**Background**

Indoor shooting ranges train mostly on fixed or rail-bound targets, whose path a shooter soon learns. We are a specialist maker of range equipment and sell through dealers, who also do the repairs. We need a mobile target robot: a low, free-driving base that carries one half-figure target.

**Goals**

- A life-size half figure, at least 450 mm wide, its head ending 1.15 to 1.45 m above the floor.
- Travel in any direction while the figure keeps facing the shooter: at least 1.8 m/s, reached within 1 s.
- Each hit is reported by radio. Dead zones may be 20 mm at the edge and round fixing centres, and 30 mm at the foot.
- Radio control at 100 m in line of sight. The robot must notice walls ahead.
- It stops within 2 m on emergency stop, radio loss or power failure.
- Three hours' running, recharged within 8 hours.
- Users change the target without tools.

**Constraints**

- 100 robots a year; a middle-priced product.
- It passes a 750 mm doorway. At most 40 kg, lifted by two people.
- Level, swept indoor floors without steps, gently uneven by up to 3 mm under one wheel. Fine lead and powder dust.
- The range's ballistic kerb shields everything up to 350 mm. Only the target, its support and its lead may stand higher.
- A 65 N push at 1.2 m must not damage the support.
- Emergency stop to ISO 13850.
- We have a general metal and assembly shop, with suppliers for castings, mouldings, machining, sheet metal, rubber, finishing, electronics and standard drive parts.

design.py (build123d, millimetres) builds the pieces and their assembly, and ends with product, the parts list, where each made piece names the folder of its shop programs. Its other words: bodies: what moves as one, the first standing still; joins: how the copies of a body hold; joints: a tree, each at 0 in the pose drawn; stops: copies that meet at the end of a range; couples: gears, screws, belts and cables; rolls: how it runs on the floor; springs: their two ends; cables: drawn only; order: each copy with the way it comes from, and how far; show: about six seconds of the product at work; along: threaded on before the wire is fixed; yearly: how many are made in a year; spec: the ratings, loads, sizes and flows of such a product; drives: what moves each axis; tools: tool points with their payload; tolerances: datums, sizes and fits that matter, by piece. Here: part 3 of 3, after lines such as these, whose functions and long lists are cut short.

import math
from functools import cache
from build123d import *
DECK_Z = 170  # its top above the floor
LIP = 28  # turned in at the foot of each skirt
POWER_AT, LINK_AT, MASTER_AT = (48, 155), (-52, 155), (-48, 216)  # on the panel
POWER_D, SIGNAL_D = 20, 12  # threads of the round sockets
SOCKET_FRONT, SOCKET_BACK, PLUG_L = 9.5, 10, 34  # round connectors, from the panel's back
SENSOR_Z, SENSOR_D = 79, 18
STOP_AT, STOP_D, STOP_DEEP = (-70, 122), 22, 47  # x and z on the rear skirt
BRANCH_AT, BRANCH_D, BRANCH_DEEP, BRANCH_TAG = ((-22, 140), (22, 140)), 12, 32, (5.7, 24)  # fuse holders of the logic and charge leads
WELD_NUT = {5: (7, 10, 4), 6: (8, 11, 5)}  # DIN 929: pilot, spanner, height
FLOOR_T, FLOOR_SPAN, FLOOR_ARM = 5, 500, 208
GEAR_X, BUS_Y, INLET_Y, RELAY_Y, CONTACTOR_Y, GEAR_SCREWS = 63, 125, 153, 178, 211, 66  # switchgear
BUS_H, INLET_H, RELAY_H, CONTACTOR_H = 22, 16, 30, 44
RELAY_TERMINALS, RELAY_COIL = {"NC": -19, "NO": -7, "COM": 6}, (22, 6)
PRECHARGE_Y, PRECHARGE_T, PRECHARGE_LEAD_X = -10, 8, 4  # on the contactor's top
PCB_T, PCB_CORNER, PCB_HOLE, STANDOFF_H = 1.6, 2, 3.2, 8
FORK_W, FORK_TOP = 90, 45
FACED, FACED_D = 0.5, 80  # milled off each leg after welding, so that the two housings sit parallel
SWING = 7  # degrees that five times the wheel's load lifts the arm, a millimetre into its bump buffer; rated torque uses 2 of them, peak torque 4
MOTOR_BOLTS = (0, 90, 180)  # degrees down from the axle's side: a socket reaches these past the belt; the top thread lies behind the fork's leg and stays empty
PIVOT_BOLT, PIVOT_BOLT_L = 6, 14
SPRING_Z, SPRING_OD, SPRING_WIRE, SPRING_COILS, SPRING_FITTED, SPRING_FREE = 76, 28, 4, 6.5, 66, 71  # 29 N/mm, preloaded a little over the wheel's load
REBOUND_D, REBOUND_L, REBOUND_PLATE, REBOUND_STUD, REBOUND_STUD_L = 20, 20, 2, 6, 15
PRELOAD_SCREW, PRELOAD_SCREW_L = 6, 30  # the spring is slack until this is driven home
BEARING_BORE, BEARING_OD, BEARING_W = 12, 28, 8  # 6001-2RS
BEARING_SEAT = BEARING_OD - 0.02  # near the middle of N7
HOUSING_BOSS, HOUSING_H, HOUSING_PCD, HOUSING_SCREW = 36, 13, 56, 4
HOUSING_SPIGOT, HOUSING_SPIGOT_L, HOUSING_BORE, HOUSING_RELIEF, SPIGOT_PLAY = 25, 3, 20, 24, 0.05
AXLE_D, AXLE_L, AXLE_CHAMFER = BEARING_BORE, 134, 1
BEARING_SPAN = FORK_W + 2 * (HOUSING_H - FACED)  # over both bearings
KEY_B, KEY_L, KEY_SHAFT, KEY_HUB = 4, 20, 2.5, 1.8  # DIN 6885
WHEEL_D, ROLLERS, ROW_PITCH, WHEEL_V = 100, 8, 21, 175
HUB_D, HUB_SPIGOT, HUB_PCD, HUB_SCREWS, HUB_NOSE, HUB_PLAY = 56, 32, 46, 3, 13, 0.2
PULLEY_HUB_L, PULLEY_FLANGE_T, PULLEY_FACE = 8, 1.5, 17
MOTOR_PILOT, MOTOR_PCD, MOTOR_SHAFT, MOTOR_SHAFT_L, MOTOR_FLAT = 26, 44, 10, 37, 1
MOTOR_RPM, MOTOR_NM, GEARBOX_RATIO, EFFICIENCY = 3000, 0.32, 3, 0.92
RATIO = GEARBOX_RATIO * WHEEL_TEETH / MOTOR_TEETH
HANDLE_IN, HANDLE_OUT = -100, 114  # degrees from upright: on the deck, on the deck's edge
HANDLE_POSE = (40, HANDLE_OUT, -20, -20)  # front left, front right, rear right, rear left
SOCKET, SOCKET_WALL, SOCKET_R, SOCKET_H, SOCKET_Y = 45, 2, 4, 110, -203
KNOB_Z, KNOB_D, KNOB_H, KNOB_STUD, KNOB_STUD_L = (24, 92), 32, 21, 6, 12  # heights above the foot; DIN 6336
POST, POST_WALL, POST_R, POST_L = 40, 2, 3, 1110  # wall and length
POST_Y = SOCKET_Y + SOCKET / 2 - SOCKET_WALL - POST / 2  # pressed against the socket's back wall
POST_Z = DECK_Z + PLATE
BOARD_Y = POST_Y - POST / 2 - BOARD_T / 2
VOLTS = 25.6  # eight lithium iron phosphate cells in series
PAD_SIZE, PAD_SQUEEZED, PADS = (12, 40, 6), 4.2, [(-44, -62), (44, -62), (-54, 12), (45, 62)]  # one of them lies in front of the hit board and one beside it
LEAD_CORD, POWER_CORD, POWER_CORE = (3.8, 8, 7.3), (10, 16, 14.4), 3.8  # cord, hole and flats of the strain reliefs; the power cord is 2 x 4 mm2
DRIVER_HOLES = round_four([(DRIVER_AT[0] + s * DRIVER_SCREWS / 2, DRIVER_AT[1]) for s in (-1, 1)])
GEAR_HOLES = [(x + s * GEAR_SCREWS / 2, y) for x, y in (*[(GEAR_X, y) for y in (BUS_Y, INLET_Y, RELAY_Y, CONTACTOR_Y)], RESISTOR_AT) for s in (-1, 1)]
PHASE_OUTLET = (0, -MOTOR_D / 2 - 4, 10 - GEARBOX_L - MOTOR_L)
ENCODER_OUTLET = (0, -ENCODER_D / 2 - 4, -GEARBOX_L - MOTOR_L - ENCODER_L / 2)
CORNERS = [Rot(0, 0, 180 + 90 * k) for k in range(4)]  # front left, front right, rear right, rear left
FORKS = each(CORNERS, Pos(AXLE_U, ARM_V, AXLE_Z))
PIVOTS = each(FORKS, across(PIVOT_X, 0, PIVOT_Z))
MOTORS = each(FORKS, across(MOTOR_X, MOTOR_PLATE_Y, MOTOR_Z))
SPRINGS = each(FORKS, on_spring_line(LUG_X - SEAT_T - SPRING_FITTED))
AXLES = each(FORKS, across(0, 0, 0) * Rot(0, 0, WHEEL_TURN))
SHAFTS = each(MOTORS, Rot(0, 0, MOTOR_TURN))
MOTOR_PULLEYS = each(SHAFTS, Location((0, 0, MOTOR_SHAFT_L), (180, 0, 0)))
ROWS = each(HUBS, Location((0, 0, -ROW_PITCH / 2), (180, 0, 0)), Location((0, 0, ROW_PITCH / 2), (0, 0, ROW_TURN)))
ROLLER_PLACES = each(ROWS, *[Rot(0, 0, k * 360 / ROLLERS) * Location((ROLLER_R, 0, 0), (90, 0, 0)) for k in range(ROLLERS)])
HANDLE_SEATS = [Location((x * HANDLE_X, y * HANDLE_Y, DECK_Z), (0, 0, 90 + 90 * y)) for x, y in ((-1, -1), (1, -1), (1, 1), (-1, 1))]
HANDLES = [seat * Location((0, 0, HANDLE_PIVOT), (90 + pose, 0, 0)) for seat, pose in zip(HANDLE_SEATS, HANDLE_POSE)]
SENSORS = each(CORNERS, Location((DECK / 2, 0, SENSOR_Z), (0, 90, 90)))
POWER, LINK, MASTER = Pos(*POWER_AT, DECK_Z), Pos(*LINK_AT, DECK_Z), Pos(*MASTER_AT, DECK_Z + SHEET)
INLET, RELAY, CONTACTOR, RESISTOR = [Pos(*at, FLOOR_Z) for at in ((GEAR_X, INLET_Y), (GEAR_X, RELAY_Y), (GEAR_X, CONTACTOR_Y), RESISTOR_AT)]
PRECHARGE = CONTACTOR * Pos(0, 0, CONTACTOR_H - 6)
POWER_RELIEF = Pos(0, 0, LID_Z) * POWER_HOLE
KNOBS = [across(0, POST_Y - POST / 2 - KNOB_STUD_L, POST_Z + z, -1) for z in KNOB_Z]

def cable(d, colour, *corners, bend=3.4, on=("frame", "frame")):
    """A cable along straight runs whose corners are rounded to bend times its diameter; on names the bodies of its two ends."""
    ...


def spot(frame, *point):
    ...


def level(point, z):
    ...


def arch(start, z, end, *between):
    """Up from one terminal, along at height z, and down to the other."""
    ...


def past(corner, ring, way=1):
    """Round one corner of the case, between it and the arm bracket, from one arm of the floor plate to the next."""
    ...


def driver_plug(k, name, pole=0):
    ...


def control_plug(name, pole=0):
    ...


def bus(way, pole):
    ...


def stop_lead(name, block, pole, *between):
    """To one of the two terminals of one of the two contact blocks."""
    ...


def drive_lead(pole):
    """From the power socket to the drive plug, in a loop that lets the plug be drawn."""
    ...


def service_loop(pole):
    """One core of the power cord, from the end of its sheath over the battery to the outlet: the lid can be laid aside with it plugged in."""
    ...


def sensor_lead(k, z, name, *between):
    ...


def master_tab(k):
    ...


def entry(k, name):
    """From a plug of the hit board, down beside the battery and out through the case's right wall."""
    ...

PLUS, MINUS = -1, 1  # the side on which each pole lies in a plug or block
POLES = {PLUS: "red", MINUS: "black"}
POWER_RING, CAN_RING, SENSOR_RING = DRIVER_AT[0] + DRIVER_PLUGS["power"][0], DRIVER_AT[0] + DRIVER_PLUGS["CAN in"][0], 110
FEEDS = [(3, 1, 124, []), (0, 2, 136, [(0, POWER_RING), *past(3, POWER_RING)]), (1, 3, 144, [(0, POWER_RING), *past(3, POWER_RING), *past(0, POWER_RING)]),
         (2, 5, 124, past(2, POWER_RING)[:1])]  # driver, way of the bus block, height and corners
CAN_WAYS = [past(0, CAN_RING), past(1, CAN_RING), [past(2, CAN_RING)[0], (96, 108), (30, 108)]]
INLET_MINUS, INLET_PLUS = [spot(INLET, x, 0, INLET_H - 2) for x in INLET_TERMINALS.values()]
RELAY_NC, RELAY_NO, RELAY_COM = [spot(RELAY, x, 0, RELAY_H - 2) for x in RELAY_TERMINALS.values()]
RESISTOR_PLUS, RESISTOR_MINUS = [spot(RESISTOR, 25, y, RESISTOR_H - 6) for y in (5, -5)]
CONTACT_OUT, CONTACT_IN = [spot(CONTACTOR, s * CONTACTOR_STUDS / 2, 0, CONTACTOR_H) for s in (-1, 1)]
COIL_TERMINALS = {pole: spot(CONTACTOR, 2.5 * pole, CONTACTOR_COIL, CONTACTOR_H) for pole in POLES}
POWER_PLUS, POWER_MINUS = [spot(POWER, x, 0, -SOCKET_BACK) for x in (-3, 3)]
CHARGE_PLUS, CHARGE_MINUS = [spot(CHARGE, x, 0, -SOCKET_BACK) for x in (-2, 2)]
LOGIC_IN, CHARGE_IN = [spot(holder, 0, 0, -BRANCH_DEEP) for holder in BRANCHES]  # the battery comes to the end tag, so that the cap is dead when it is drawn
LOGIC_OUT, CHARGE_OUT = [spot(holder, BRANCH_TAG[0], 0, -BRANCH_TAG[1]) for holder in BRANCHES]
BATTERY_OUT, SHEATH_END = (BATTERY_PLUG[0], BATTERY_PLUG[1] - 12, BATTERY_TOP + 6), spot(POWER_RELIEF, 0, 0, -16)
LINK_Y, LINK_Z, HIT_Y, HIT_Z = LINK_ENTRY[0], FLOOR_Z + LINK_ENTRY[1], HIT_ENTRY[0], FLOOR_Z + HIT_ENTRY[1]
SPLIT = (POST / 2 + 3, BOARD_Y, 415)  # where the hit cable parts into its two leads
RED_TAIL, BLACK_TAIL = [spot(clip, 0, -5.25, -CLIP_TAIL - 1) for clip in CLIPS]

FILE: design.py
# ---------------------------------------------------------------- naming, joints and order of assembly

def copies(name, k, count=1):
    """The k-th set of count copies of a piece."""
    return [f"{name}-{k * count + i + 1}" for i in range(count)]


def sets(k, counts):
    return [copy for name, count in counts.items() for copy in copies(name, k, count)]


def way(frame, x=0, y=0, z=1):
    return [round(c, 6) for c in Vector(spot(frame, x, y, z)) - frame.position]


def joint(name, on, frame, kind="hinge", **more):
    return {"name": name, "type": kind, "on": on, "moves": name, "at": list(frame.position), "axis": way(frame), **more}


def put(names, direction=None, travel=30, **more):
    return {"put": [names] if isinstance(names, str) else names, **({"from": direction, "travel": travel} if direction else {}), **more}


def group(name, *steps):
    return {"group": name, "steps": list(steps)}


ABOVE, BELOW, FRONT, BEHIND, RIGHT = [0, 0, 1], [0, 0, -1], [0, -1, 0], [0, 1, 0], [1, 0, 0]


def inside(first, length, inward):
    """A way out of the deck: off the seat, clear of the lip, and down."""
    return [[c * length for c in first], [c * LIP for c in inward], [0, 0, -DECK_Z]]


def row_steps(r):
    ids, out = range(r * ROLLERS, (r + 1) * ROLLERS), way(ROWS[r])
    # Each roller bush is packed with polyglycol grease with PTFE, which spares natural rubber, before its pin goes in; what the pin drives out greases the bush's ends.
    # The rubber is moulded onto its bush, not pushed on
    rollers = [group(f"roller {i + 1}", put(f"Roller bush-{i + 1}"), put(f"Roller-{i + 1}", way(ROLLER_PLACES[i])), put(f"Roller pin-{i + 1}", way(ROLLER_PLACES[i]))) for i in ids]
    return [*rollers, group(f"row {r + 1}", put(f"Wheel side plate-{2 * r + 1}"), put(f"Wheel middle plate-{r + 1}", out), *[put(f"@roller {i + 1}", out) for i in ids],
                            put(f"Wheel side plate-{2 * r + 2}", out), put(copies("Rivet", r, ROLLERS), out))]


def corner_steps(k):
    n, out, inward, along = k + 1, way(FORKS[k], 0, 1, 0), way(FORKS[k], 0, -1, 0), way(FORKS[k], 1, 0, 0)
    sides, key_way = ((2 * k + 1, inward), (2 * k + 2, out)), way(AXLES[k], 1, 0, 0)
    back = [-c for c in along]
    return [
        *row_steps(2 * k), *row_steps(2 * k + 1),
        group(f"wheel {n}", put(f"Wheel hub-{n}"), *[step for i, side in sides for step in (put(f"@row {i}", side), put(copies("Wheel screw with thread lock", i - 1, HUB_SCREWS), side))]),
        group(f"axle {n}", put(f"Axle-{n}"), put(copies("Key", k, 2), key_way)),
        *[group(f"housing {i}", put(f"Bearing housing-{i}"), put([f"Bearing outer ring-{i}", f"Bearing inner ring-{i}"], side)) for i, side in sides],
        group(f"guide {n}", put(f"Spring guide-{n}"), put(f"Bump buffer-{n}", along)),
        group(f"guard {n}", put(f"Guard plate-{n}"), put(f"Guard rim-{n}", inward)),
        group(f"arm {n}", put(f"Fork-{n}"), *[put(f"Pivot nut-{i}", [-c for c in side], 12) for i, side in sides], put(f"Motor plate-{n}", BELOW, 80), put(f"Spring lug-{n}", ABOVE),
              put(sets(k, dict.fromkeys(("Gearbox", "Motor", "Encoder", "Motor shaft"), 1)), inward, 100),
              put(copies("Motor bolt with thread lock", k, len(MOTOR_BOLTS)), out, 50),
              put(f"Motor pulley-{n}", out, 40), put(f"Motor pulley set screw with thread lock-{n}", way(MOTOR_PULLEYS[k], 1, 0, 0), 8),
              put(f"Wheel pulley-{n}", along, 90), put(f"Belt-{n}", in_place="wound"), put(f"@wheel {n}", along, 110), put(f"@axle {n}", inward, 140),  # the endless belt is laid over both pulleys
              put(f"Wheel pulley set screw with thread lock-{n}", key_way, 14), put(f"Inner spacer-{n}", inward, 50), put(f"Outer spacer-{n}", out),
              put(f"@housing {2 * k + 1}", inward), put(copies("Housing screw with thread lock", k, 3), inward), put(f"@housing {2 * k + 2}", out),
              put(f"@guard {n}", out, 50), put(copies("Guard screw with thread lock", k, 3), out), *[put(f"Circlip-{i}", side, 12) for i, side in sides],
              put(sets(k, {"Rebound buffer": 1, "Rebound buffer stud": 1}), along), put(f"Spring seat-{n}", back), put(f"Arm spring-{n}", back), put(f"@guide {n}", back, 70)),
        # The arm goes in with its spring slack, and the preload screw then sets it.
        group(f"corner {n}", put(f"Arm bracket-{n}"), put(copies("Weld nut", k, 4), BELOW), put(f"Preload nut-{n}", path=[[c * 5 for c in along], [0, 0, -150]]), put(f"@arm {n}", BELOW, 150),
              *[step for i, side in sides for step in (put(f"Pivot sleeve-{i}", side), put(f"Pivot bolt with thread lock-{i}", side))], put(f"Preload screw with thread lock-{n}", back, 40)),
    ]


def handle_steps(k):
    return group(f"handle {k + 1}", put(f"Handle-{k + 1}"), put(copies("Handle post", k, 2), BELOW, 20), put(f"Handle pin-{2 * k + 1}", way(HANDLE_SEATS[k], -1, 0, 0), 15), put(f"Handle pin-{2 * k + 2}", way(HANDLE_SEATS[k], 1, 0, 0), 15))


ARM_PIECES = {"Fork": 1, "Pivot nut": 2, "Motor plate": 1, "Spring lug": 1, "Pivot sleeve": 2, "Pivot bolt with thread lock": 2, "Bearing housing": 2, "Housing screw with thread lock": 3, "Guard plate": 1, "Guard rim": 1, "Guard screw with thread lock": 3, "Bearing outer ring": 2,
              "Gearbox": 1, "Motor": 1, "Encoder": 1, "Motor bolt with thread lock": len(MOTOR_BOLTS), "Belt": 1, "Spring seat": 1, "Rebound buffer": 1, "Rebound buffer stud": 1}
WHEEL_PIECES = {"Axle": 1, "Key": 2, "Inner spacer": 1, "Outer spacer": 1, "Bearing inner ring": 2, "Circlip": 2, "Wheel pulley": 1, "Wheel pulley set screw with thread lock": 1, "Wheel hub": 1,
                "Wheel side plate": 4, "Wheel middle plate": 2, "Rivet": 2 * ROLLERS, "Roller pin": 2 * ROLLERS, "Wheel screw with thread lock": 2 * HUB_SCREWS}
TARGET_PIECES = {"Post": 1, "Post brace": 1, "Board spacer": 2, "Post cap": 1, "Board core": 1, "Front foil": 1, "Rear foil": 1, "Board facing": 2, "Board washer": 2, "Board bolt": 2, "Board nut": 2,
                 "Red clip": 1, "Red sleeves": 1, "Black clip": 1, "Black sleeves": 1}
FOUR, ALL_ROLLERS = range(4), range(len(ROLLER_PLACES))
GREEN, BLACK_GREEN, OLIVE, BOARD_GREEN, CASE_GREY = "#25392b paint", "#18231b paint", "#3a4522 paint", "#30342b plastic", "#59626a plastic"
FACING_GREEN, BLACK_ANODISED, STEEL, ALLOY = "#30342b rubber", "#1c1c1e anodised aluminium", "mild steel S235", "aluminium 6061-T6"
WHEEL_NM = round(MOTOR_NM * RATIO * EFFICIENCY, 1)
GEAR_MOTOR = "brushless planetary gear motor 57 mm, 24 V, 100 W, 3:1, 1000 rpm, 0.9 N m, with Hall sensors and 500-line encoder"
DRIVER = "brushless motor driver 24 V, 10 A, 15 A peak, CAN"
STOP_BUTTON = "dust-tight latching mushroom emergency stop switch for a 22 mm hole, two NC contacts, 24 V 3 A"
ROCKER = "dust-tight rocker switch 31 x 25, cut-out 28.5 x 22, 2-pole, 16 A"
SENSOR = "ultrasonic ranging sensor M18, 5 V, pulse output"
POWER_SOCKET, LINK_SOCKET, CHARGE_SOCKET = "round power socket M20, 2 pins, 40 A", "GX12-4 panel socket, 4 pins, 5 A", "GX12-2 reverse panel socket, 2 female contacts, 5 A"
LOGIC_FUSE, CHARGE_FUSE = (f"panel fuse holder M12 with fuse 5 x 20, T {amps} A" for amps in (2, 5))
BATTERY = "LiFePO4 battery pack 25.6 V 20 Ah, with 60 A protection board, thermistor, and a MIDI fuse 30 A 32 V in a holder at its keyed outlet"
CONTACTOR_UNIT = "dust-tight DC contactor 50 A, 24 V 3 W coil, with precharge resistor 10 ohm 10 W and its series diode 3 A 100 V"
SEAL = "bonded sealing washer M4, 4.3 x 16, stainless steel and EPDM"
REBOUND = "rubber buffer 20 x 20, 55 Shore A, with one stud M6 x 15"
KNOB = "star knob 32, M6x12 stud, DIN 6336"
RED_CLIP, BLACK_CLIP = (f"crocodile clip 60 mm with {colour} sleeves, 10 A" for colour in ("red", "black"))


def made(name, material, finish, **more):
    return {name: {"folder": name.lower().replace(" ", "_"), "material": material, "finish": finish, **more}}


def unit(what, material, finish, grams, *threads, **more):
    return {"bought": what, "material": material, "finish": finish, "grams": grams, **({"threads": list(threads)} if threads else {}), **more}


def standard(what, finish="stainless steel"):
    return {"bought": what, "finish": finish}


def thread(male, d, pitch, start, end):
    """From and to are points, or heights on the z axis."""
    start, end = (list(p) if isinstance(p, tuple) else [0, 0, p] for p in (start, end))
    return {"male": male, "d": d, "pitch": pitch, "from": start, "to": end}


product = {
    "name": "Mobile target robot",
    "yearly": 100,
    "pieces": {
        **made("Deck", STEEL, GREEN), **made("Post bearer", STEEL, GREEN), **made("Rim", STEEL, GREEN), **made("Floor plate", ALLOY, "aluminium"), **made("Switch panel", "aluminium 5052-H32", "aluminium"),
        **made("Handle", "stainless steel 304", "chrome"), **made("Handle post", "stainless steel 303", "chrome"),
        **made("Arm bracket", STEEL, GREEN), **made("Fork", STEEL, GREEN), **made("Pivot nut", STEEL, GREEN), **made("Motor plate", STEEL, GREEN), **made("Spring lug", STEEL, GREEN),
        **made("Arm spring", "spring steel", "blackened steel"), **made("Spring seat", "acetal (POM)", "black plastic"), **made("Spring guide", ALLOY, "aluminium"), **made("Pivot sleeve", "phosphor bronze", "bronze"),
        **made("Guard plate", "aluminium 5052-H32", "aluminium"), **made("Guard rim", "aluminium 5052-H32", "aluminium"),
        **made("Bearing housing", ALLOY, "aluminium"), **made("Axle", "steel C45", "steel"), **made("Inner spacer", ALLOY, "aluminium"), **made("Outer spacer", ALLOY, "aluminium"),
        **made("Wheel hub", ALLOY, "aluminium"), **made("Wheel side plate", ALLOY, BLACK_ANODISED), **made("Wheel middle plate", ALLOY, BLACK_ANODISED),
        **made("Roller", "rubber NR", "black rubber"), **made("Roller bush", "brass C260", "brass"),
        **made("Socket foot", STEEL, BLACK_GREEN), **made("Socket tube", STEEL, BLACK_GREEN), **made("Knob plate", STEEL, BLACK_GREEN),
        **made("Post", "aluminium 6063-T6", OLIVE), **made("Post brace", ALLOY, "aluminium"),
        **made("Board core", "foam", BOARD_GREEN), **made("Board facing", "rubber EPDM", FACING_GREEN),
        **made("Front foil", "aluminium 1050-H14", "aluminium"), **made("Rear foil", "aluminium 1050-H14", "aluminium"),
        **made("Case", "ABS V0", "#262c32 plastic"), **made("Case lid", "ABS V0", CASE_GREY), **made("Lid gasket", "foam", "black rubber"), **made("Battery pad", "foam", "black rubber"),
        **made("Controller board", "FR4", "green plastic"), **made("Hit board", "FR4", "green plastic"),

        "Gearbox": unit(GEAR_MOTOR, "steel", "blackened steel", 480, *[thread(False, 5, 0.8, (x, y, 0), (x, y, -10)) for x, y, _ in (place.position for place in PolarLocations(MOTOR_PCD / 2, 4))]),
        "Motor": unit(GEAR_MOTOR, "steel", "black paint", 850),
        "Encoder": unit(GEAR_MOTOR, "PA6", "black plastic", 40),
        "Motor shaft": unit(GEAR_MOTOR, "steel C45", "steel", 31),

        "Wheel pulley": unit("timing pulley HTD 5M, 40 teeth, 15 mm belt, bore 12, keyway", "aluminium 6061", "aluminium", 178, thread(False, 5, 0.8, (AXLE_D / 2 + KEY_HUB, 0, PULLEY_HUB_L / 2), (20, 0, PULLEY_HUB_L / 2))),
        "Motor pulley": unit("timing pulley HTD 5M, 16 teeth, 15 mm belt, bore 10", "steel", "blackened steel", 66, thread(False, 4, 0.7, (MOTOR_SHAFT / 2, 0, PULLEY_HUB_L / 2), (10, 0, PULLEY_HUB_L / 2))),
        "Belt": unit("timing belt HTD 5M, 5 mm pitch, 15 wide, endless, 410 long, 82 teeth", "rubber", "black rubber", 21, flexible=True),
        "Bearing outer ring": standard("BEARING 6001", "black rubber"), "Bearing inner ring": standard("BEARING 6001", "steel"),
        "Key": unit("parallel key DIN6885 A 4 x 4 x 20, steel C45", "steel C45", "bright steel", 2.4),
        "Circlip": unit("shaft circlip DIN 471 12 x 1, groove 11.5 x 1.1", "spring steel", "steel", 0.5, flexible=True),

        "Battery": unit(BATTERY, "cells in PVC sleeve", "blue plastic", 4200), "Main fuse": unit(BATTERY, "PA6", "black plastic", 35),
        "Motor driver": unit(DRIVER, "aluminium", BLACK_ANODISED, 170), "Driver plugs": unit(DRIVER, "PA6", "green plastic", 15),
        "Bus block": unit("distribution block, 2 poles of 7 ways, 60 A", "PA6", "grey plastic", 80),
        "Drive socket": unit("keyed power socket with screw terminals, 2 poles, 60 A", "PA6", "yellow plastic", 35), "Drive plug": unit("keyed power plug, 2 poles, 60 A", "PA6", "yellow plastic", 9),
        "Brake relay": unit("dust-tight changeover power relay 60 A, 24 V 1.8 W coil, with screw terminals", "PA6", "black plastic", 70),
        "Brake resistor": unit("aluminium-housed brake resistor 0.68 ohm, rated 50 W, 1200 J a pulse", "aluminium", "aluminium", 45),
        "Logic fuse": unit(LOGIC_FUSE, "PA6", "black plastic", 6, thread(True, BRANCH_D, 1, 0, -10)), "Logic fuse nut": unit(LOGIC_FUSE, "PA6", "black plastic", 0.3, thread(False, BRANCH_D, 1, 0, 3)),
        "Charge fuse": unit(CHARGE_FUSE, "PA6", "black plastic", 6, thread(True, BRANCH_D, 1, 0, -10)), "Charge fuse nut": unit(CHARGE_FUSE, "PA6", "black plastic", 0.3, thread(False, BRANCH_D, 1, 0, 3)),
        "Contactor": unit(CONTACTOR_UNIT, "PA6", "black plastic", 130), "Precharge resistor": unit(CONTACTOR_UNIT, "ceramic", "white plastic", 6),
        "Ranging sensor": unit(SENSOR, "PBT", "black plastic", 14, thread(True, SENSOR_D, 1, 0, -20)), "Sensor nut": unit(SENSOR, "PBT", "black plastic", 1, thread(False, SENSOR_D, 1, 0, 3)),
        "Stop button": unit(STOP_BUTTON, "PA6", "yellow plastic", 14, thread(True, STOP_D, 1.5, 0, -13)), "Stop button head": unit(STOP_BUTTON, "PA6", "red plastic", 9),
        "Stop button nut": unit(STOP_BUTTON, "PA6", "grey plastic", 4, thread(False, STOP_D, 1.5, 0, 6)), "Stop button contacts": unit(STOP_BUTTON, "PA6", "grey plastic", 28),
        "Master switch": unit(ROCKER, "PA6", "black plastic", 11), "Master switch rocker": unit(ROCKER, "PC", "red plastic", 4),
        "Power socket": unit(POWER_SOCKET, "zinc alloy", "nickel", 18, thread(True, POWER_D, 1, 0, SOCKET_FRONT)), "Power socket nut": unit(POWER_SOCKET, "brass", "nickel", 3, thread(False, POWER_D, 1, 0, 2.5)),
        "Power plug": unit("round power plug M20, 2 contacts, 40 A, keyed, with cord clamp", "zinc alloy", "nickel", 35, thread(False, POWER_D, 1, 5, SOCKET_FRONT)),
        "Link socket": unit(LINK_SOCKET, "zinc alloy", "nickel", 6, thread(True, SIGNAL_D, 1, 0, SOCKET_FRONT)), "Link socket nut": unit(LINK_SOCKET, "brass", "nickel", 1, thread(False, SIGNAL_D, 1, 0, 2)),
        "Link plug": unit("GX12-4 plug, 4 contacts, 5 A, keyed, with cord clamp", "zinc alloy", "nickel", 13, thread(False, SIGNAL_D, 1, 5, SOCKET_FRONT)),
        "Charge socket": unit(CHARGE_SOCKET, "zinc alloy", "nickel", 6, thread(True, SIGNAL_D, 1, 0, SOCKET_FRONT)), "Charge socket nut": unit(CHARGE_SOCKET, "brass", "nickel", 1, thread(False, SIGNAL_D, 1, 0, 2)),
        "Lead strain relief": unit("moulded-on strain relief boot for a 2 mm wall, cord 3.8", "rubber", "black rubber", 0.7),
        "Power strain relief": unit("moulded-on strain relief boot for a 2 mm wall, cord 10", "rubber", "black rubber", 2.4),
        "Vent": unit("push-in vent plug with membrane, for a 6 mm hole in a 3 mm wall", "rubber", "black rubber", 0.4),
        "Red clip": unit(RED_CLIP, "steel", "nickel", 9), "Red sleeves": unit(RED_CLIP, "PVC", "red plastic", 1),
        "Black clip": unit(BLACK_CLIP, "steel", "nickel", 9), "Black sleeves": unit(BLACK_CLIP, "PVC", "black plastic", 1),

        "Knob": unit(KNOB, "PA6-GF30", "black plastic", 9), "Knob stud": unit(KNOB, "steel", "zinc steel", 6, thread(True, KNOB_STUD, 1, 0, -KNOB_STUD_L)),
        "Weld nut": unit("hexagon weld nut DIN 929 M5", STEEL, GREEN, 1.7, thread(False, 5, 0.8, -1, WELD_NUT[5][2])),
        "Preload nut": unit("hexagon weld nut DIN 929 M6", STEEL, GREEN, 3, thread(False, PRELOAD_SCREW, 1, -1, WELD_NUT[PRELOAD_SCREW][2])),
        "Bump buffer": unit("polyurethane rubber buffer ISO 10069, 16 x 6.5 x 25, 90 Shore A", "rubber", "red rubber", 5),
        "Rebound buffer": unit(REBOUND, "rubber", "black rubber", 6.5), "Rebound buffer stud": unit(REBOUND, "steel", "zinc steel", 8, thread(True, REBOUND_STUD, 1, 0, -REBOUND_STUD_L)),
        "Post cap": unit("tube end plug for tube 40 x 40 x 1-2.5", "polyethylene", "black plastic", 9),
        "Board bolt": unit("nylon thumb screw M6x60, head 16", "PA6", BOARD_GREEN, 3.6, thread(True, 6, 1, 0, -60)),
        "Board washer": unit("nylon washer 6.4 x 18 x 1.6", "PA6", BOARD_GREEN, 0.4), "Board nut": unit("nylon wing nut M6", "PA6", "black plastic", 1.4, thread(False, 6, 1, 0, 8)),
        "Board spacer": unit("round spacer M6 x 8, bore 6.4, outside 12, nylon", "PA6", "black plastic", 0.7),
        "Bonded seal ring": unit(SEAL, "stainless steel", "stainless steel", 1.5), "Bonded seal lip": unit(SEAL, "rubber", "black rubber", 0.3),
        "Standoff": unit("hexagon standoff M3 x 8, male-female, brass", "brass", "brass", 1.7, thread(True, 3, 0.5, 0, -FLOOR_T), thread(False, 3, 0.5, STANDOFF_H, STANDOFF_H - 6)),
        "Handle pin": unit("slotted spring pin ISO 8752 3 x 12, heavy duty", "stainless steel", "stainless steel", 0.4, flexible=True),
        "Roller pin": standard("ISO2338 3x26"), "Rivet": standard("RIVET 2.5x7", "aluminium"), "Handle nut": standard("ISO7040 M5"),
        "Clinch nut M4": standard("CLINCH M4", "zinc steel"), "Clinch nut M5": standard("CLINCH M5", "zinc steel"),
        "Insert M3": standard("INSERT M3x5", "brass"), "Insert M4": standard("INSERT M4x8", "brass"), "Insert M5": standard("INSERT M5x10", "brass"),
        "Deck screw with thread lock": standard("ISO4762 M5x12", "blackened steel"), "Floor screw with thread lock": standard("ISO4762 M5x10", "blackened steel"),
        "Housing screw with thread lock": standard("ISO4762 M4x10"), "Guard screw with thread lock": standard("ISO4762 M4x12"), "Wheel screw with thread lock": standard("ISO7380 M4x16"), "Preload screw with thread lock": standard("ISO4762 M6x30", "blackened steel"),
        "Motor bolt with thread lock": unit("hex flange bolt M5 x 10, class 8.8, zinc plated, DIN 6921", "steel", "zinc steel", 4.2, thread(True, 5, 0.8, -1.6, -10)),
        "Pivot bolt with thread lock": unit("hex flange bolt M6 x 14, class 8.8, zinc plated, DIN 6921", "steel", "zinc steel", 7.4, thread(True, PIVOT_BOLT, 1, -2, -PIVOT_BOLT_L)),
        "Cover screw with thread lock": standard("ISO7380 M4x8", "blackened steel"), "Gear screw with thread lock": standard("ISO7380 M4x8", "blackened steel"),
        "Motor pulley set screw with thread lock": standard("ISO4026 M4x6"), "Wheel pulley set screw with thread lock": standard("ISO4026 M5x10"),
        # Liquid thread lock cracks ABS, so the screws in and near the case are locked by a nylon patch.
        "Board screw": standard("ISO7380 M3x6"), "Front lid screw": standard("ISO7380 M4x30"), "Rear lid screw": standard("ISO7380 M4x40"), "Case screw": standard("ISO4762 M5x16", "blackened steel"),
    },
    "bodies": {
        "frame": ["Deck-1"],
        **{f"arm {k + 1}": sets(k, ARM_PIECES) for k in FOUR},
        **{f"wheel {k + 1}": sets(k, WHEEL_PIECES) for k in FOUR},
        **{f"motor {k + 1}": sets(k, {"Motor shaft": 1, "Motor pulley": 1, "Motor pulley set screw with thread lock": 1}) for k in FOUR},
        **{f"roller {i + 1}": sets(i, {"Roller": 1, "Roller bush": 1}) for i in ALL_ROLLERS},
        **{f"handle {k + 1}": copies("Handle", k) for k in FOUR},
        **{f"knob {k + 1}": sets(k, {"Knob": 1, "Knob stud": 1}) for k in (0, 1)},
        "target": sets(0, TARGET_PIECES),
    },
    "joins": [
        *[[nut, "Deck-1", "press"] for nut in copies("Clinch nut M4", 0, 8) + copies("Clinch nut M5", 0, 12)[4:]],  # clinched into the sheet
        *[[nut, "Post bearer-1", "press"] for nut in copies("Clinch nut M5", 0, 4)],  # clinched into the sheet
        ["Post bearer-1", "Deck-1", "weld"],  # two rows of spot welds
        *[[nut, f"Arm bracket-{k + 1}", "weld"] for k in FOUR for nut in sets(k, {"Weld nut": 4, "Preload nut": 1})],  # projection welds
        *[[f"Bump buffer-{k + 1}", f"Spring guide-{k + 1}", "press"] for k in FOUR],
        *[[nut, f"Fork-{k + 1}", "weld"] for k in FOUR for nut in copies("Pivot nut", k, 2)],  # two TIG tacks on the rim of the head
        *[[f"Handle pin-{i}", f"Handle post-{i}", "press"] for i in range(1, 9)],
        *[[f"{plate}-{k + 1}", f"Fork-{k + 1}", "weld"] for k in FOUR for plate in ("Motor plate", "Spring lug")],  # MIG fillets, and plug welds in the tabs
        *[[f"Guard rim-{k + 1}", f"Guard plate-{k + 1}", "weld"] for k in FOUR],  # short TIG seams
        *[[f"Bearing outer ring-{i}", f"Bearing housing-{i}", "press"] for i in range(1, 9)],
        *[[key, f"Axle-{k + 1}", "press"] for k in FOUR for key in copies("Key", k, 2)],  # tight in a P9 keyway, which is drawn at its nominal size
        *[[f"Roller-{i + 1}", f"Roller bush-{i + 1}", "overmould"] for i in ALL_ROLLERS],
        *[[piece, "Socket tube-1", "weld"] for piece in ("Socket foot-1", "Knob plate-1")],  # MIG fillets, dressed flush on the front
        ["Post cap-1", "Post-1", "press"], ["Post brace-1", "Post-1", "glue"],
        ["Front foil-1", "Board core-1", "glue"], ["Rear foil-1", "Board core-1", "glue"], ["Board facing-1", "Rear foil-1", "glue"], ["Board facing-2", "Front foil-1", "glue"],
        ["Red clip-1", "Board core-1", "clamp"], ["Black clip-1", "Board core-1", "clamp"],  # each grips the core and one foil
        *[[insert, "Case-1", "press"] for insert in sets(0, {"Insert M4": 4, "Insert M5": 4})], *[[insert, "Case lid-1", "press"] for insert in copies("Insert M3", 0, 4)],  # knurled and melted in
        ["Lid gasket-1", "Case-1", "glue"], *[[pad, "Case lid-1", "glue"] for pad in copies("Battery pad", 0, len(PADS))], ["Main fuse-1", "Battery-1", "glue"],
        ["Drive plug-1", "Drive socket-1", "press"],  # gripped by its spring contacts
        ["Lead strain relief-1", "Case-1", "snap"], ["Lead strain relief-2", "Case-1", "snap"], ["Power strain relief-1", "Case lid-1", "snap"], ["Vent-1", "Case lid-1", "snap"],
        ["Master switch-1", "Switch panel-1", "snap"],
    ],
    "joints": [
        *[joint(f"arm {k + 1}", "frame", PIVOTS[k], range=[-SWING, 0]) for k in FOUR],
        *[joint(f"wheel {k + 1}", f"arm {k + 1}", AXLES[k]) for k in FOUR],
        *[joint(f"motor {k + 1}", f"arm {k + 1}", SHAFTS[k]) for k in FOUR],
        *[joint(f"roller {i + 1}", f"wheel {i // (2 * ROLLERS) + 1}", ROLLER_PLACES[i]) for i in ALL_ROLLERS],
        *[joint(f"handle {k + 1}", "frame", HANDLES[k] * Rot(0, 90, 0), range=[HANDLE_IN - HANDLE_POSE[k], HANDLE_OUT - HANDLE_POSE[k]], holds_by=[f"Handle pin-{2 * k + 1}", f"Handle-{k + 1}"]) for k in FOUR],
        *[joint(f"knob {k + 1}", "frame", KNOBS[k], "screw", pitch=1, range=[0, 9 * 360], comes_out=True) for k in (0, 1)],
        joint("target", "frame", Pos(0, POST_Y, POST_Z), "slide", range=[0, SOCKET_H + 5], comes_out=True, after={"knob 1": 360, "knob 2": 360}, holds_by=["Knob stud-2", "Post-1"]),
    ],
    "stops": [*[{"joint": f"arm {k + 1}", "at": end, "between": [f"{name}-{k + 1}" for name in pair]} for k in FOUR
                for end, pair in ((-SWING, ("Spring seat", "Bump buffer")), (0, ("Rebound buffer", "Arm bracket")))],
              *[{"joint": f"handle {k + 1}", "at": HANDLE_OUT - HANDLE_POSE[k], "between": [f"Handle-{k + 1}", "Deck-1"]} for k in FOUR],
              {"joint": "target", "at": 0, "between": ["Post-1", "Socket foot-1"]}],
    "springs": [{"copy": f"Arm spring-{k + 1}", "from": ["frame", spot(SPRINGS[k], 0, 0, 0)], "to": [f"arm {k + 1}", spot(SPRINGS[k], 0, 0, SPRING_FITTED)]} for k in FOUR],
    "couples": [{"follows": f"motor {k + 1}", "drive": f"wheel {k + 1}", "between": [f"Motor pulley-{k + 1}", f"Wheel pulley-{k + 1}"], "belt": f"Belt-{k + 1}"} for k in FOUR],
    "drives": [{"joint": f"wheel {k + 1}", "by": [f"Motor-{k + 1}", f"Motor shaft-{k + 1}"], "rated": WHEEL_NM, "peak": 2 * WHEEL_NM, "speed": 6 * MOTOR_RPM / RATIO} for k in FOUR],
    # On its omni wheels it goes any way and turns on the spot; along is the diagonal on which all four drive
    "rolls": {"along": [1, -1, 0], "wheels": [[f"wheel {k + 1}", *copies("Roller", k, 2 * ROLLERS)] for k in FOUR]},
    "tools": [{"on": "Socket tube-1", "at": [0, SOCKET_Y, POST_Z + SOCKET_H], "payload_kg": 1.5}],
    # Drive rail, 25.6 V, 21 A rated and 40 A for a second or two: battery with its 30 A fuse, 2 x 4 mm2 cord, power plug, then in 6 mm2 the drive plug, contactor, brake relay and bus block,
    # and a red and a black 2.5 mm2 wire to each driver.
    # Each driver runs one motor (5.2 A rated, 10 A peak) by a three-core phase cable, reads its Hall sensors and encoder by a second one, and brakes it electrically.
    # Logic rail, 25.6 V, 0.4 A, and a pulse of 3 A at precharge: from the power socket through a 2 A fuse and both poles of the master switch to the controller board, which has its own fuse.
    # 5 V, 0.5 A, made on the controller board: microcontroller, gyro, CAN and the four ranging sensors, each on its own three-core lead.
    # Stop circuit, two channels from the logic rail: one contact of the stop button, the contactor's coil and a transistor; its other contact, the brake relay's coil and a second transistor.
    # Either contact cuts the drive rail. The relay, at rest, lays the drivers' bus on the brake resistor, into which the motors drive through the drivers' diodes: with the stop pressed,
    # the master switch off or the supply lost, the base stops in 0.9 m from 2.1 m/s, or in 1.6 m on the diagonal.
    # When the radio falls silent the controller brakes, and then drops both; it drops them at once if the bus passes 30 V, as when a full pack takes no charge.
    # To start, the controller pulls the relay in, lets the bus charge through the precharge resistor, and closes the contactor; the bus voltage, which the drivers report, shows a welded contact.
    # The precharge resistor draws from the plus of the contactor's coil, behind the first stop contact, so nothing bridges the open contactor; its diode keeps the bus from holding the coil in.
    # Link, 25.6 V, 0.1 A and CAN: controller board, link plug, hit board. That makes 5 V and 3.3 V for its comparator and radio, and reads the foils by the hit cable.
    # CAN runs on from the controller through the four drivers, and is terminated on the hit board and in the last driver. The charge socket feeds 29.2 V, 4 A in through a 5 A fuse.
    # The floor plate is wired on the bench; every lead between it and the deck or an arm ends in a keyed plug, which a hand reaches through the bay before the case goes in.
    # On the controller board only the four sensors, and the two like contacts of the stop button, share a plug; each other lead has a series or a number of ways of its own.
    # Inside the chassis the wires are tied into a loom; the ties are not drawn
    "cables": [
        *[service_loop(pole) for pole in POLES],
        cable(POWER_CORD[0], "black", SHEATH_END, spot(POWER_RELIEF, 0, 0, 37), (122, 135, 190), (122, 150, 252), (*POWER_AT, 252), spot(POWER, 0, 0, PLUG_L), bend=3.1),
        cable(LEAD_CORD[0], "black", *entry(0, "link"), (126, LINK_Y, LINK_Z), (126, -68, LINK_Z), (98, -72, LINK_Z), (98, -66, 205), (90, -42, 252), (62, 12, 282), (16, 78, 284), (-34, 134, 250), (*LINK_AT, 222), spot(LINK, 0, 0, PLUG_L)),
        cable(LEAD_CORD[0], "black", *entry(1, "target"), (112, HIT_Y, HIT_Z), (112, -100, HIT_Z), (75, -100, HIT_Z), (73, -100, 182), (38, -160, 286), (24, -205, 375), SPLIT),
        cable(2, "#4a2a18", SPLIT, (20, BOARD_Y - 1, 428), (-14, BOARD_Y - 2, 462), level(RED_TAIL, 492), RED_TAIL, bend=8, on=("frame", "target")),
        cable(2, "black", SPLIT, (26, BOARD_Y, 428), (35, BOARD_Y, 446), level(BLACK_TAIL, 474), BLACK_TAIL, bend=8, on=("frame", "target")),
        *[drive_lead(pole) for pole in POLES],
        cable(4.5, "red", *arch(INLET_PLUS, 126, CONTACT_IN)),
        cable(4.5, "red", *arch(CONTACT_OUT, 124, RELAY_NO)),
        cable(4.5, "red", *arch(RELAY_COM, 112, bus(4, PLUS))),
        cable(4.5, "black", *arch(INLET_MINUS, 100, bus(6, MINUS))),
        cable(3.5, "red", RELAY_NC, level(RELAY_NC, 104), (14, 206, 104), (-12, *RESISTOR_PLUS[1:]), RESISTOR_PLUS),
        cable(3.5, "black", bus(0, MINUS), level(bus(0, MINUS), 100), (26, 152, 100), (26, 186, 92), (20, *RESISTOR_MINUS[1:]), RESISTOR_MINUS),
        *[cable(3.5, colour, *arch(bus(way, pole), z + 2 * pole, driver_plug(k, "power", pole), *corners)) for k, way, z, corners in FEEDS for pole, colour in POLES.items()],
        *[cable(6, "black", *arch(spot(MOTORS[k], *PHASE_OUTLET), 128, driver_plug(k, "phases")), on=(f"arm {k + 1}", "frame")) for k in FOUR],
        *[cable(4, "grey", *arch(spot(MOTORS[k], *ENCODER_OUTLET), 118, driver_plug(k, "encoder")), on=(f"arm {k + 1}", "frame")) for k in FOUR],
        cable(3, "blue", *arch(control_plug("CAN"), 114, driver_plug(0, "CAN in"))),
        *[cable(3, "blue", *arch(driver_plug(k, "CAN out"), 114, driver_plug(k + 1, "CAN in"), *corners)) for k, corners in enumerate(CAN_WAYS)],
        sensor_lead(0, 108, "left sensor"),
        sensor_lead(1, 137, "front sensor", (0, -SENSOR_RING), *past(0, SENSOR_RING, -1), (-SENSOR_RING, 0)),
        sensor_lead(2, 160, "right sensor", (SENSOR_RING, 0), *past(2, SENSOR_RING), past(3, SENSOR_RING)[0]),
        sensor_lead(3, 156, "rear sensor", (0, SENSOR_RING + 4), past(3, SENSOR_RING + 4)[0]),
        cable(3.8, "blue", control_plug("link"), level(control_plug("link"), 130), (-110, 95, 130), (*LINK_AT, 130), spot(LINK, 0, 0, -SOCKET_BACK)),
        *[cable(2, "orange", *arch(control_plug("coil", pole), 153.2 + 1.1 * pole, COIL_TERMINALS[pole], (-110, 95), (-20, 185))) for pole in POLES],
        cable(2, "orange", *arch(COIL_TERMINALS[PLUS], 116, spot(PRECHARGE, PRECHARGE_LEAD_X, PRECHARGE_Y, PRECHARGE_T))),
        *[cable(1.5, "violet", *arch(control_plug("relay", pole), 149 + 1.1 * pole, spot(RELAY * Pos(0, 2.5 * pole), *RELAY_COIL, RELAY_H + 6), (-112, 92), (-78, 168), (-20, 190))) for pole in POLES],
        *[stop_lead("stop", 1, pole, (-112, 95), (-104, 180)) for pole in POLES],
        *[stop_lead("stop 2", -1, pole, (-152, 72), (-152, 104), (-113, 112), (-107, 184)) for pole in POLES],
        *[cable(3.5, "red", POWER_PLUS, level(POWER_PLUS, 146), (tag[0], 196, tag[2]), tag) for tag in (LOGIC_IN, CHARGE_IN)],
        cable(2, "red", *arch(LOGIC_OUT, 118, master_tab(1))),
        cable(2, "black", *arch(POWER_MINUS, 130, master_tab(3), (30, 206))),
        *[cable(2, colour, *arch(control_plug("supply", pole), 101 + 1.5 * pole, master_tab(1 + pole), (-104, 100), (-96, 150))) for pole, colour in POLES.items()],
        cable(2.5, "red", CHARGE_PLUS, (CHARGE_PLUS[0], *CHARGE_OUT[1:]), CHARGE_OUT),
        cable(2.5, "black", CHARGE_MINUS, (CHARGE_MINUS[0], *CHARGE_OUT[1:]), level(POWER_MINUS, CHARGE_MINUS[2]), POWER_MINUS),
    ],
    "order": [
        *[step for k in FOUR for step in corner_steps(k)], *[handle_steps(k) for k in FOUR],
        group("socket", put("Socket foot-1"), put("Socket tube-1", ABOVE), put("Knob plate-1", FRONT)),
        group("bearer", put("Post bearer-1"), put(copies("Clinch nut M5", 0, 4), BELOW)),
        group("panel", put("Switch panel-1"), put(["Master switch-1", "Master switch rocker-1"], ABOVE), put(["Power socket-1", "Link socket-1"], BELOW), put(["Power socket nut-1", "Link socket nut-1"], ABOVE)),
        group("floor", put("Floor plate-1"), *[put(sets(k, {"Motor driver": 1, "Driver plugs": 1}), ABOVE) for k in FOUR], put(["Bus block-1", "Drive socket-1", "Brake relay-1", "Brake resistor-1"], ABOVE),
              put(["Contactor-1", "Precharge resistor-1"], ABOVE), put(copies("Gear screw with thread lock", 0, len(DRIVER_HOLES + GEAR_HOLES)), ABOVE), put(copies("Standoff", 0, 4), ABOVE), put("Controller board-1", ABOVE), put(copies("Board screw", 0, 4), ABOVE)),
        group("lid", put("Case lid-1"), put(copies("Insert M3", 0, 4), BELOW), put("Power strain relief-1", BEHIND), put("Vent-1", ABOVE),
              put(copies("Battery pad", 0, len(PADS)), BELOW), put("Hit board-1", BELOW), put(copies("Board screw", 1, 4), BELOW)),
        group("case", put("Case-1"), put(copies("Insert M4", 0, 4), ABOVE), put(copies("Insert M5", 0, 4), BELOW), put(copies("Lead strain relief", 0, 2), RIGHT), put("Lid gasket-1", ABOVE),
              put(["Battery-1", "Main fuse-1"], ABOVE, 130), put("@lid", ABOVE), *[put(sets(k, {"Bonded seal ring": 1, "Bonded seal lip": 1}), ABOVE) for k in FOUR],
              put(sets(0, {"Front lid screw": 2, "Rear lid screw": 2}), ABOVE, 45)),
        group("board", put("Board core-1"), put("Front foil-1", FRONT), put("Rear foil-1", BEHIND), put("Board facing-2", FRONT), put("Board facing-1", BEHIND)),
        group("target", put("Post-1"), put("Post brace-1", BELOW, 120), put("Post cap-1", ABOVE), put("@board", FRONT), put(copies("Board spacer", 0, 2), FRONT),
              put(copies("Board washer", 0, 2), FRONT), put(copies("Board bolt", 0, 2), FRONT, 70), put(copies("Board nut", 0, 2), BEHIND)),
        put("Deck-1"), put(copies("Clinch nut M4", 0, 8), path=inside(BELOW, 5, FRONT)), put("@bearer", path=inside(BELOW, 5, BEHIND)),
        *[put(copies("Clinch nut M5", k + 2, 2), path=inside(ABOVE, 5, way(CORNERS[k], -1, 0, 0))) for k in FOUR],
        *[put(f"@handle {k + 1}", ABOVE) for k in FOUR], put(copies("Handle nut", 0, 8), BELOW, 15),
        put("Rim-1", ABOVE), put("@panel", ABOVE), put(copies("Cover screw with thread lock", 0, 8), ABOVE), put("@socket", ABOVE), put(copies("Deck screw with thread lock", 4, 4), ABOVE),
        *[step for k in FOUR for step in (put(f"Ranging sensor-{k + 1}", way(SENSORS[k])), put(f"Sensor nut-{k + 1}", way(SENSORS[k], z=-1), 20))],
        put(["Stop button-1", "Stop button head-1"], BEHIND), *[put(f"{name}-1", path=inside(FRONT, 15, FRONT)) for name in ("Stop button nut", "Stop button contacts", "Charge socket")],
        put("Charge socket nut-1", BEHIND), *[step for name in ("Logic fuse", "Charge fuse") for step in (put(f"{name}-1", BEHIND, 45), put(f"{name} nut-1", path=inside(FRONT, 15, FRONT)))],
        *[step for k in FOUR for step in (put(f"@corner {k + 1}", BELOW, 150), put(copies("Deck screw with thread lock", k, 4), ABOVE))],
        put("@floor", BELOW, 60), put(copies("Floor screw with thread lock", 0, 8), BELOW), put("Drive plug-1", path=[[0, 0, 20], [0, -INLET_Y, 0], [0, 0, DECK_Z]]),
        put("@case", ABOVE, 130), put(copies("Case screw", 0, 4), BELOW), put(["Power plug-1", "Link plug-1"], ABOVE),
        put("@target", ABOVE, 130), *[put(sets(k, {"Knob": 1, "Knob stud": 1}), FRONT) for k in (0, 1)],
        put(["Red clip-1", "Red sleeves-1"], BELOW), put(["Black clip-1", "Black sleeves-1"], BELOW),
    ],
    "show": [{"move": {"roll": 700}, "seconds": 1.6}, {"move": {"roll": 700}, "seconds": 0.6}, {"move": {"roll": -500}, "seconds": 2.4}, {"move": {"roll": 0}, "seconds": 1.4}],
    "tolerances": {
        "Axle": {"features": [{"at": [0, AXLE_D / 2, BEARING_SPAN / 2 - BEARING_W / 2], "size": "h6", "ra": 0.4}]},
        "Fork": {"datums": [[0, FACED - FORK_W / 2, -HOUSING_BOSS / 2]], "features": [{"at": [0, FORK_W / 2 - FACED, -HOUSING_BOSS / 2], "place": 0.05}]},
        "Bearing housing": {"datums": [[0, HOUSING_BOSS / 2, 0], [0, (HOUSING_SPIGOT - SPIGOT_PLAY) / 2, -HOUSING_SPIGOT_L / 2]],
                            "features": [{"at": [0, BEARING_SEAT / 2, HOUSING_H - BEARING_W / 2], "size": "JS7", "position": 0.03, "ra": 0.8}]},
    },
    "spec": {"grams": 35500, "size": [652, 652, 1306], "volts": VOLTS, "watts": 150, "run_hours": 3, "use": "indoor",
             "loads": [*[{"on": f"Handle-{n}", "newtons": 180, "way": ABOVE} for n in (1, 3)],  # carried by two handles
                       {"on": "Post-1", "newtons": 65, "way": FRONT, "at": [0, POST_Y + POST / 2, 1200]}]},  # the push that tips it
}
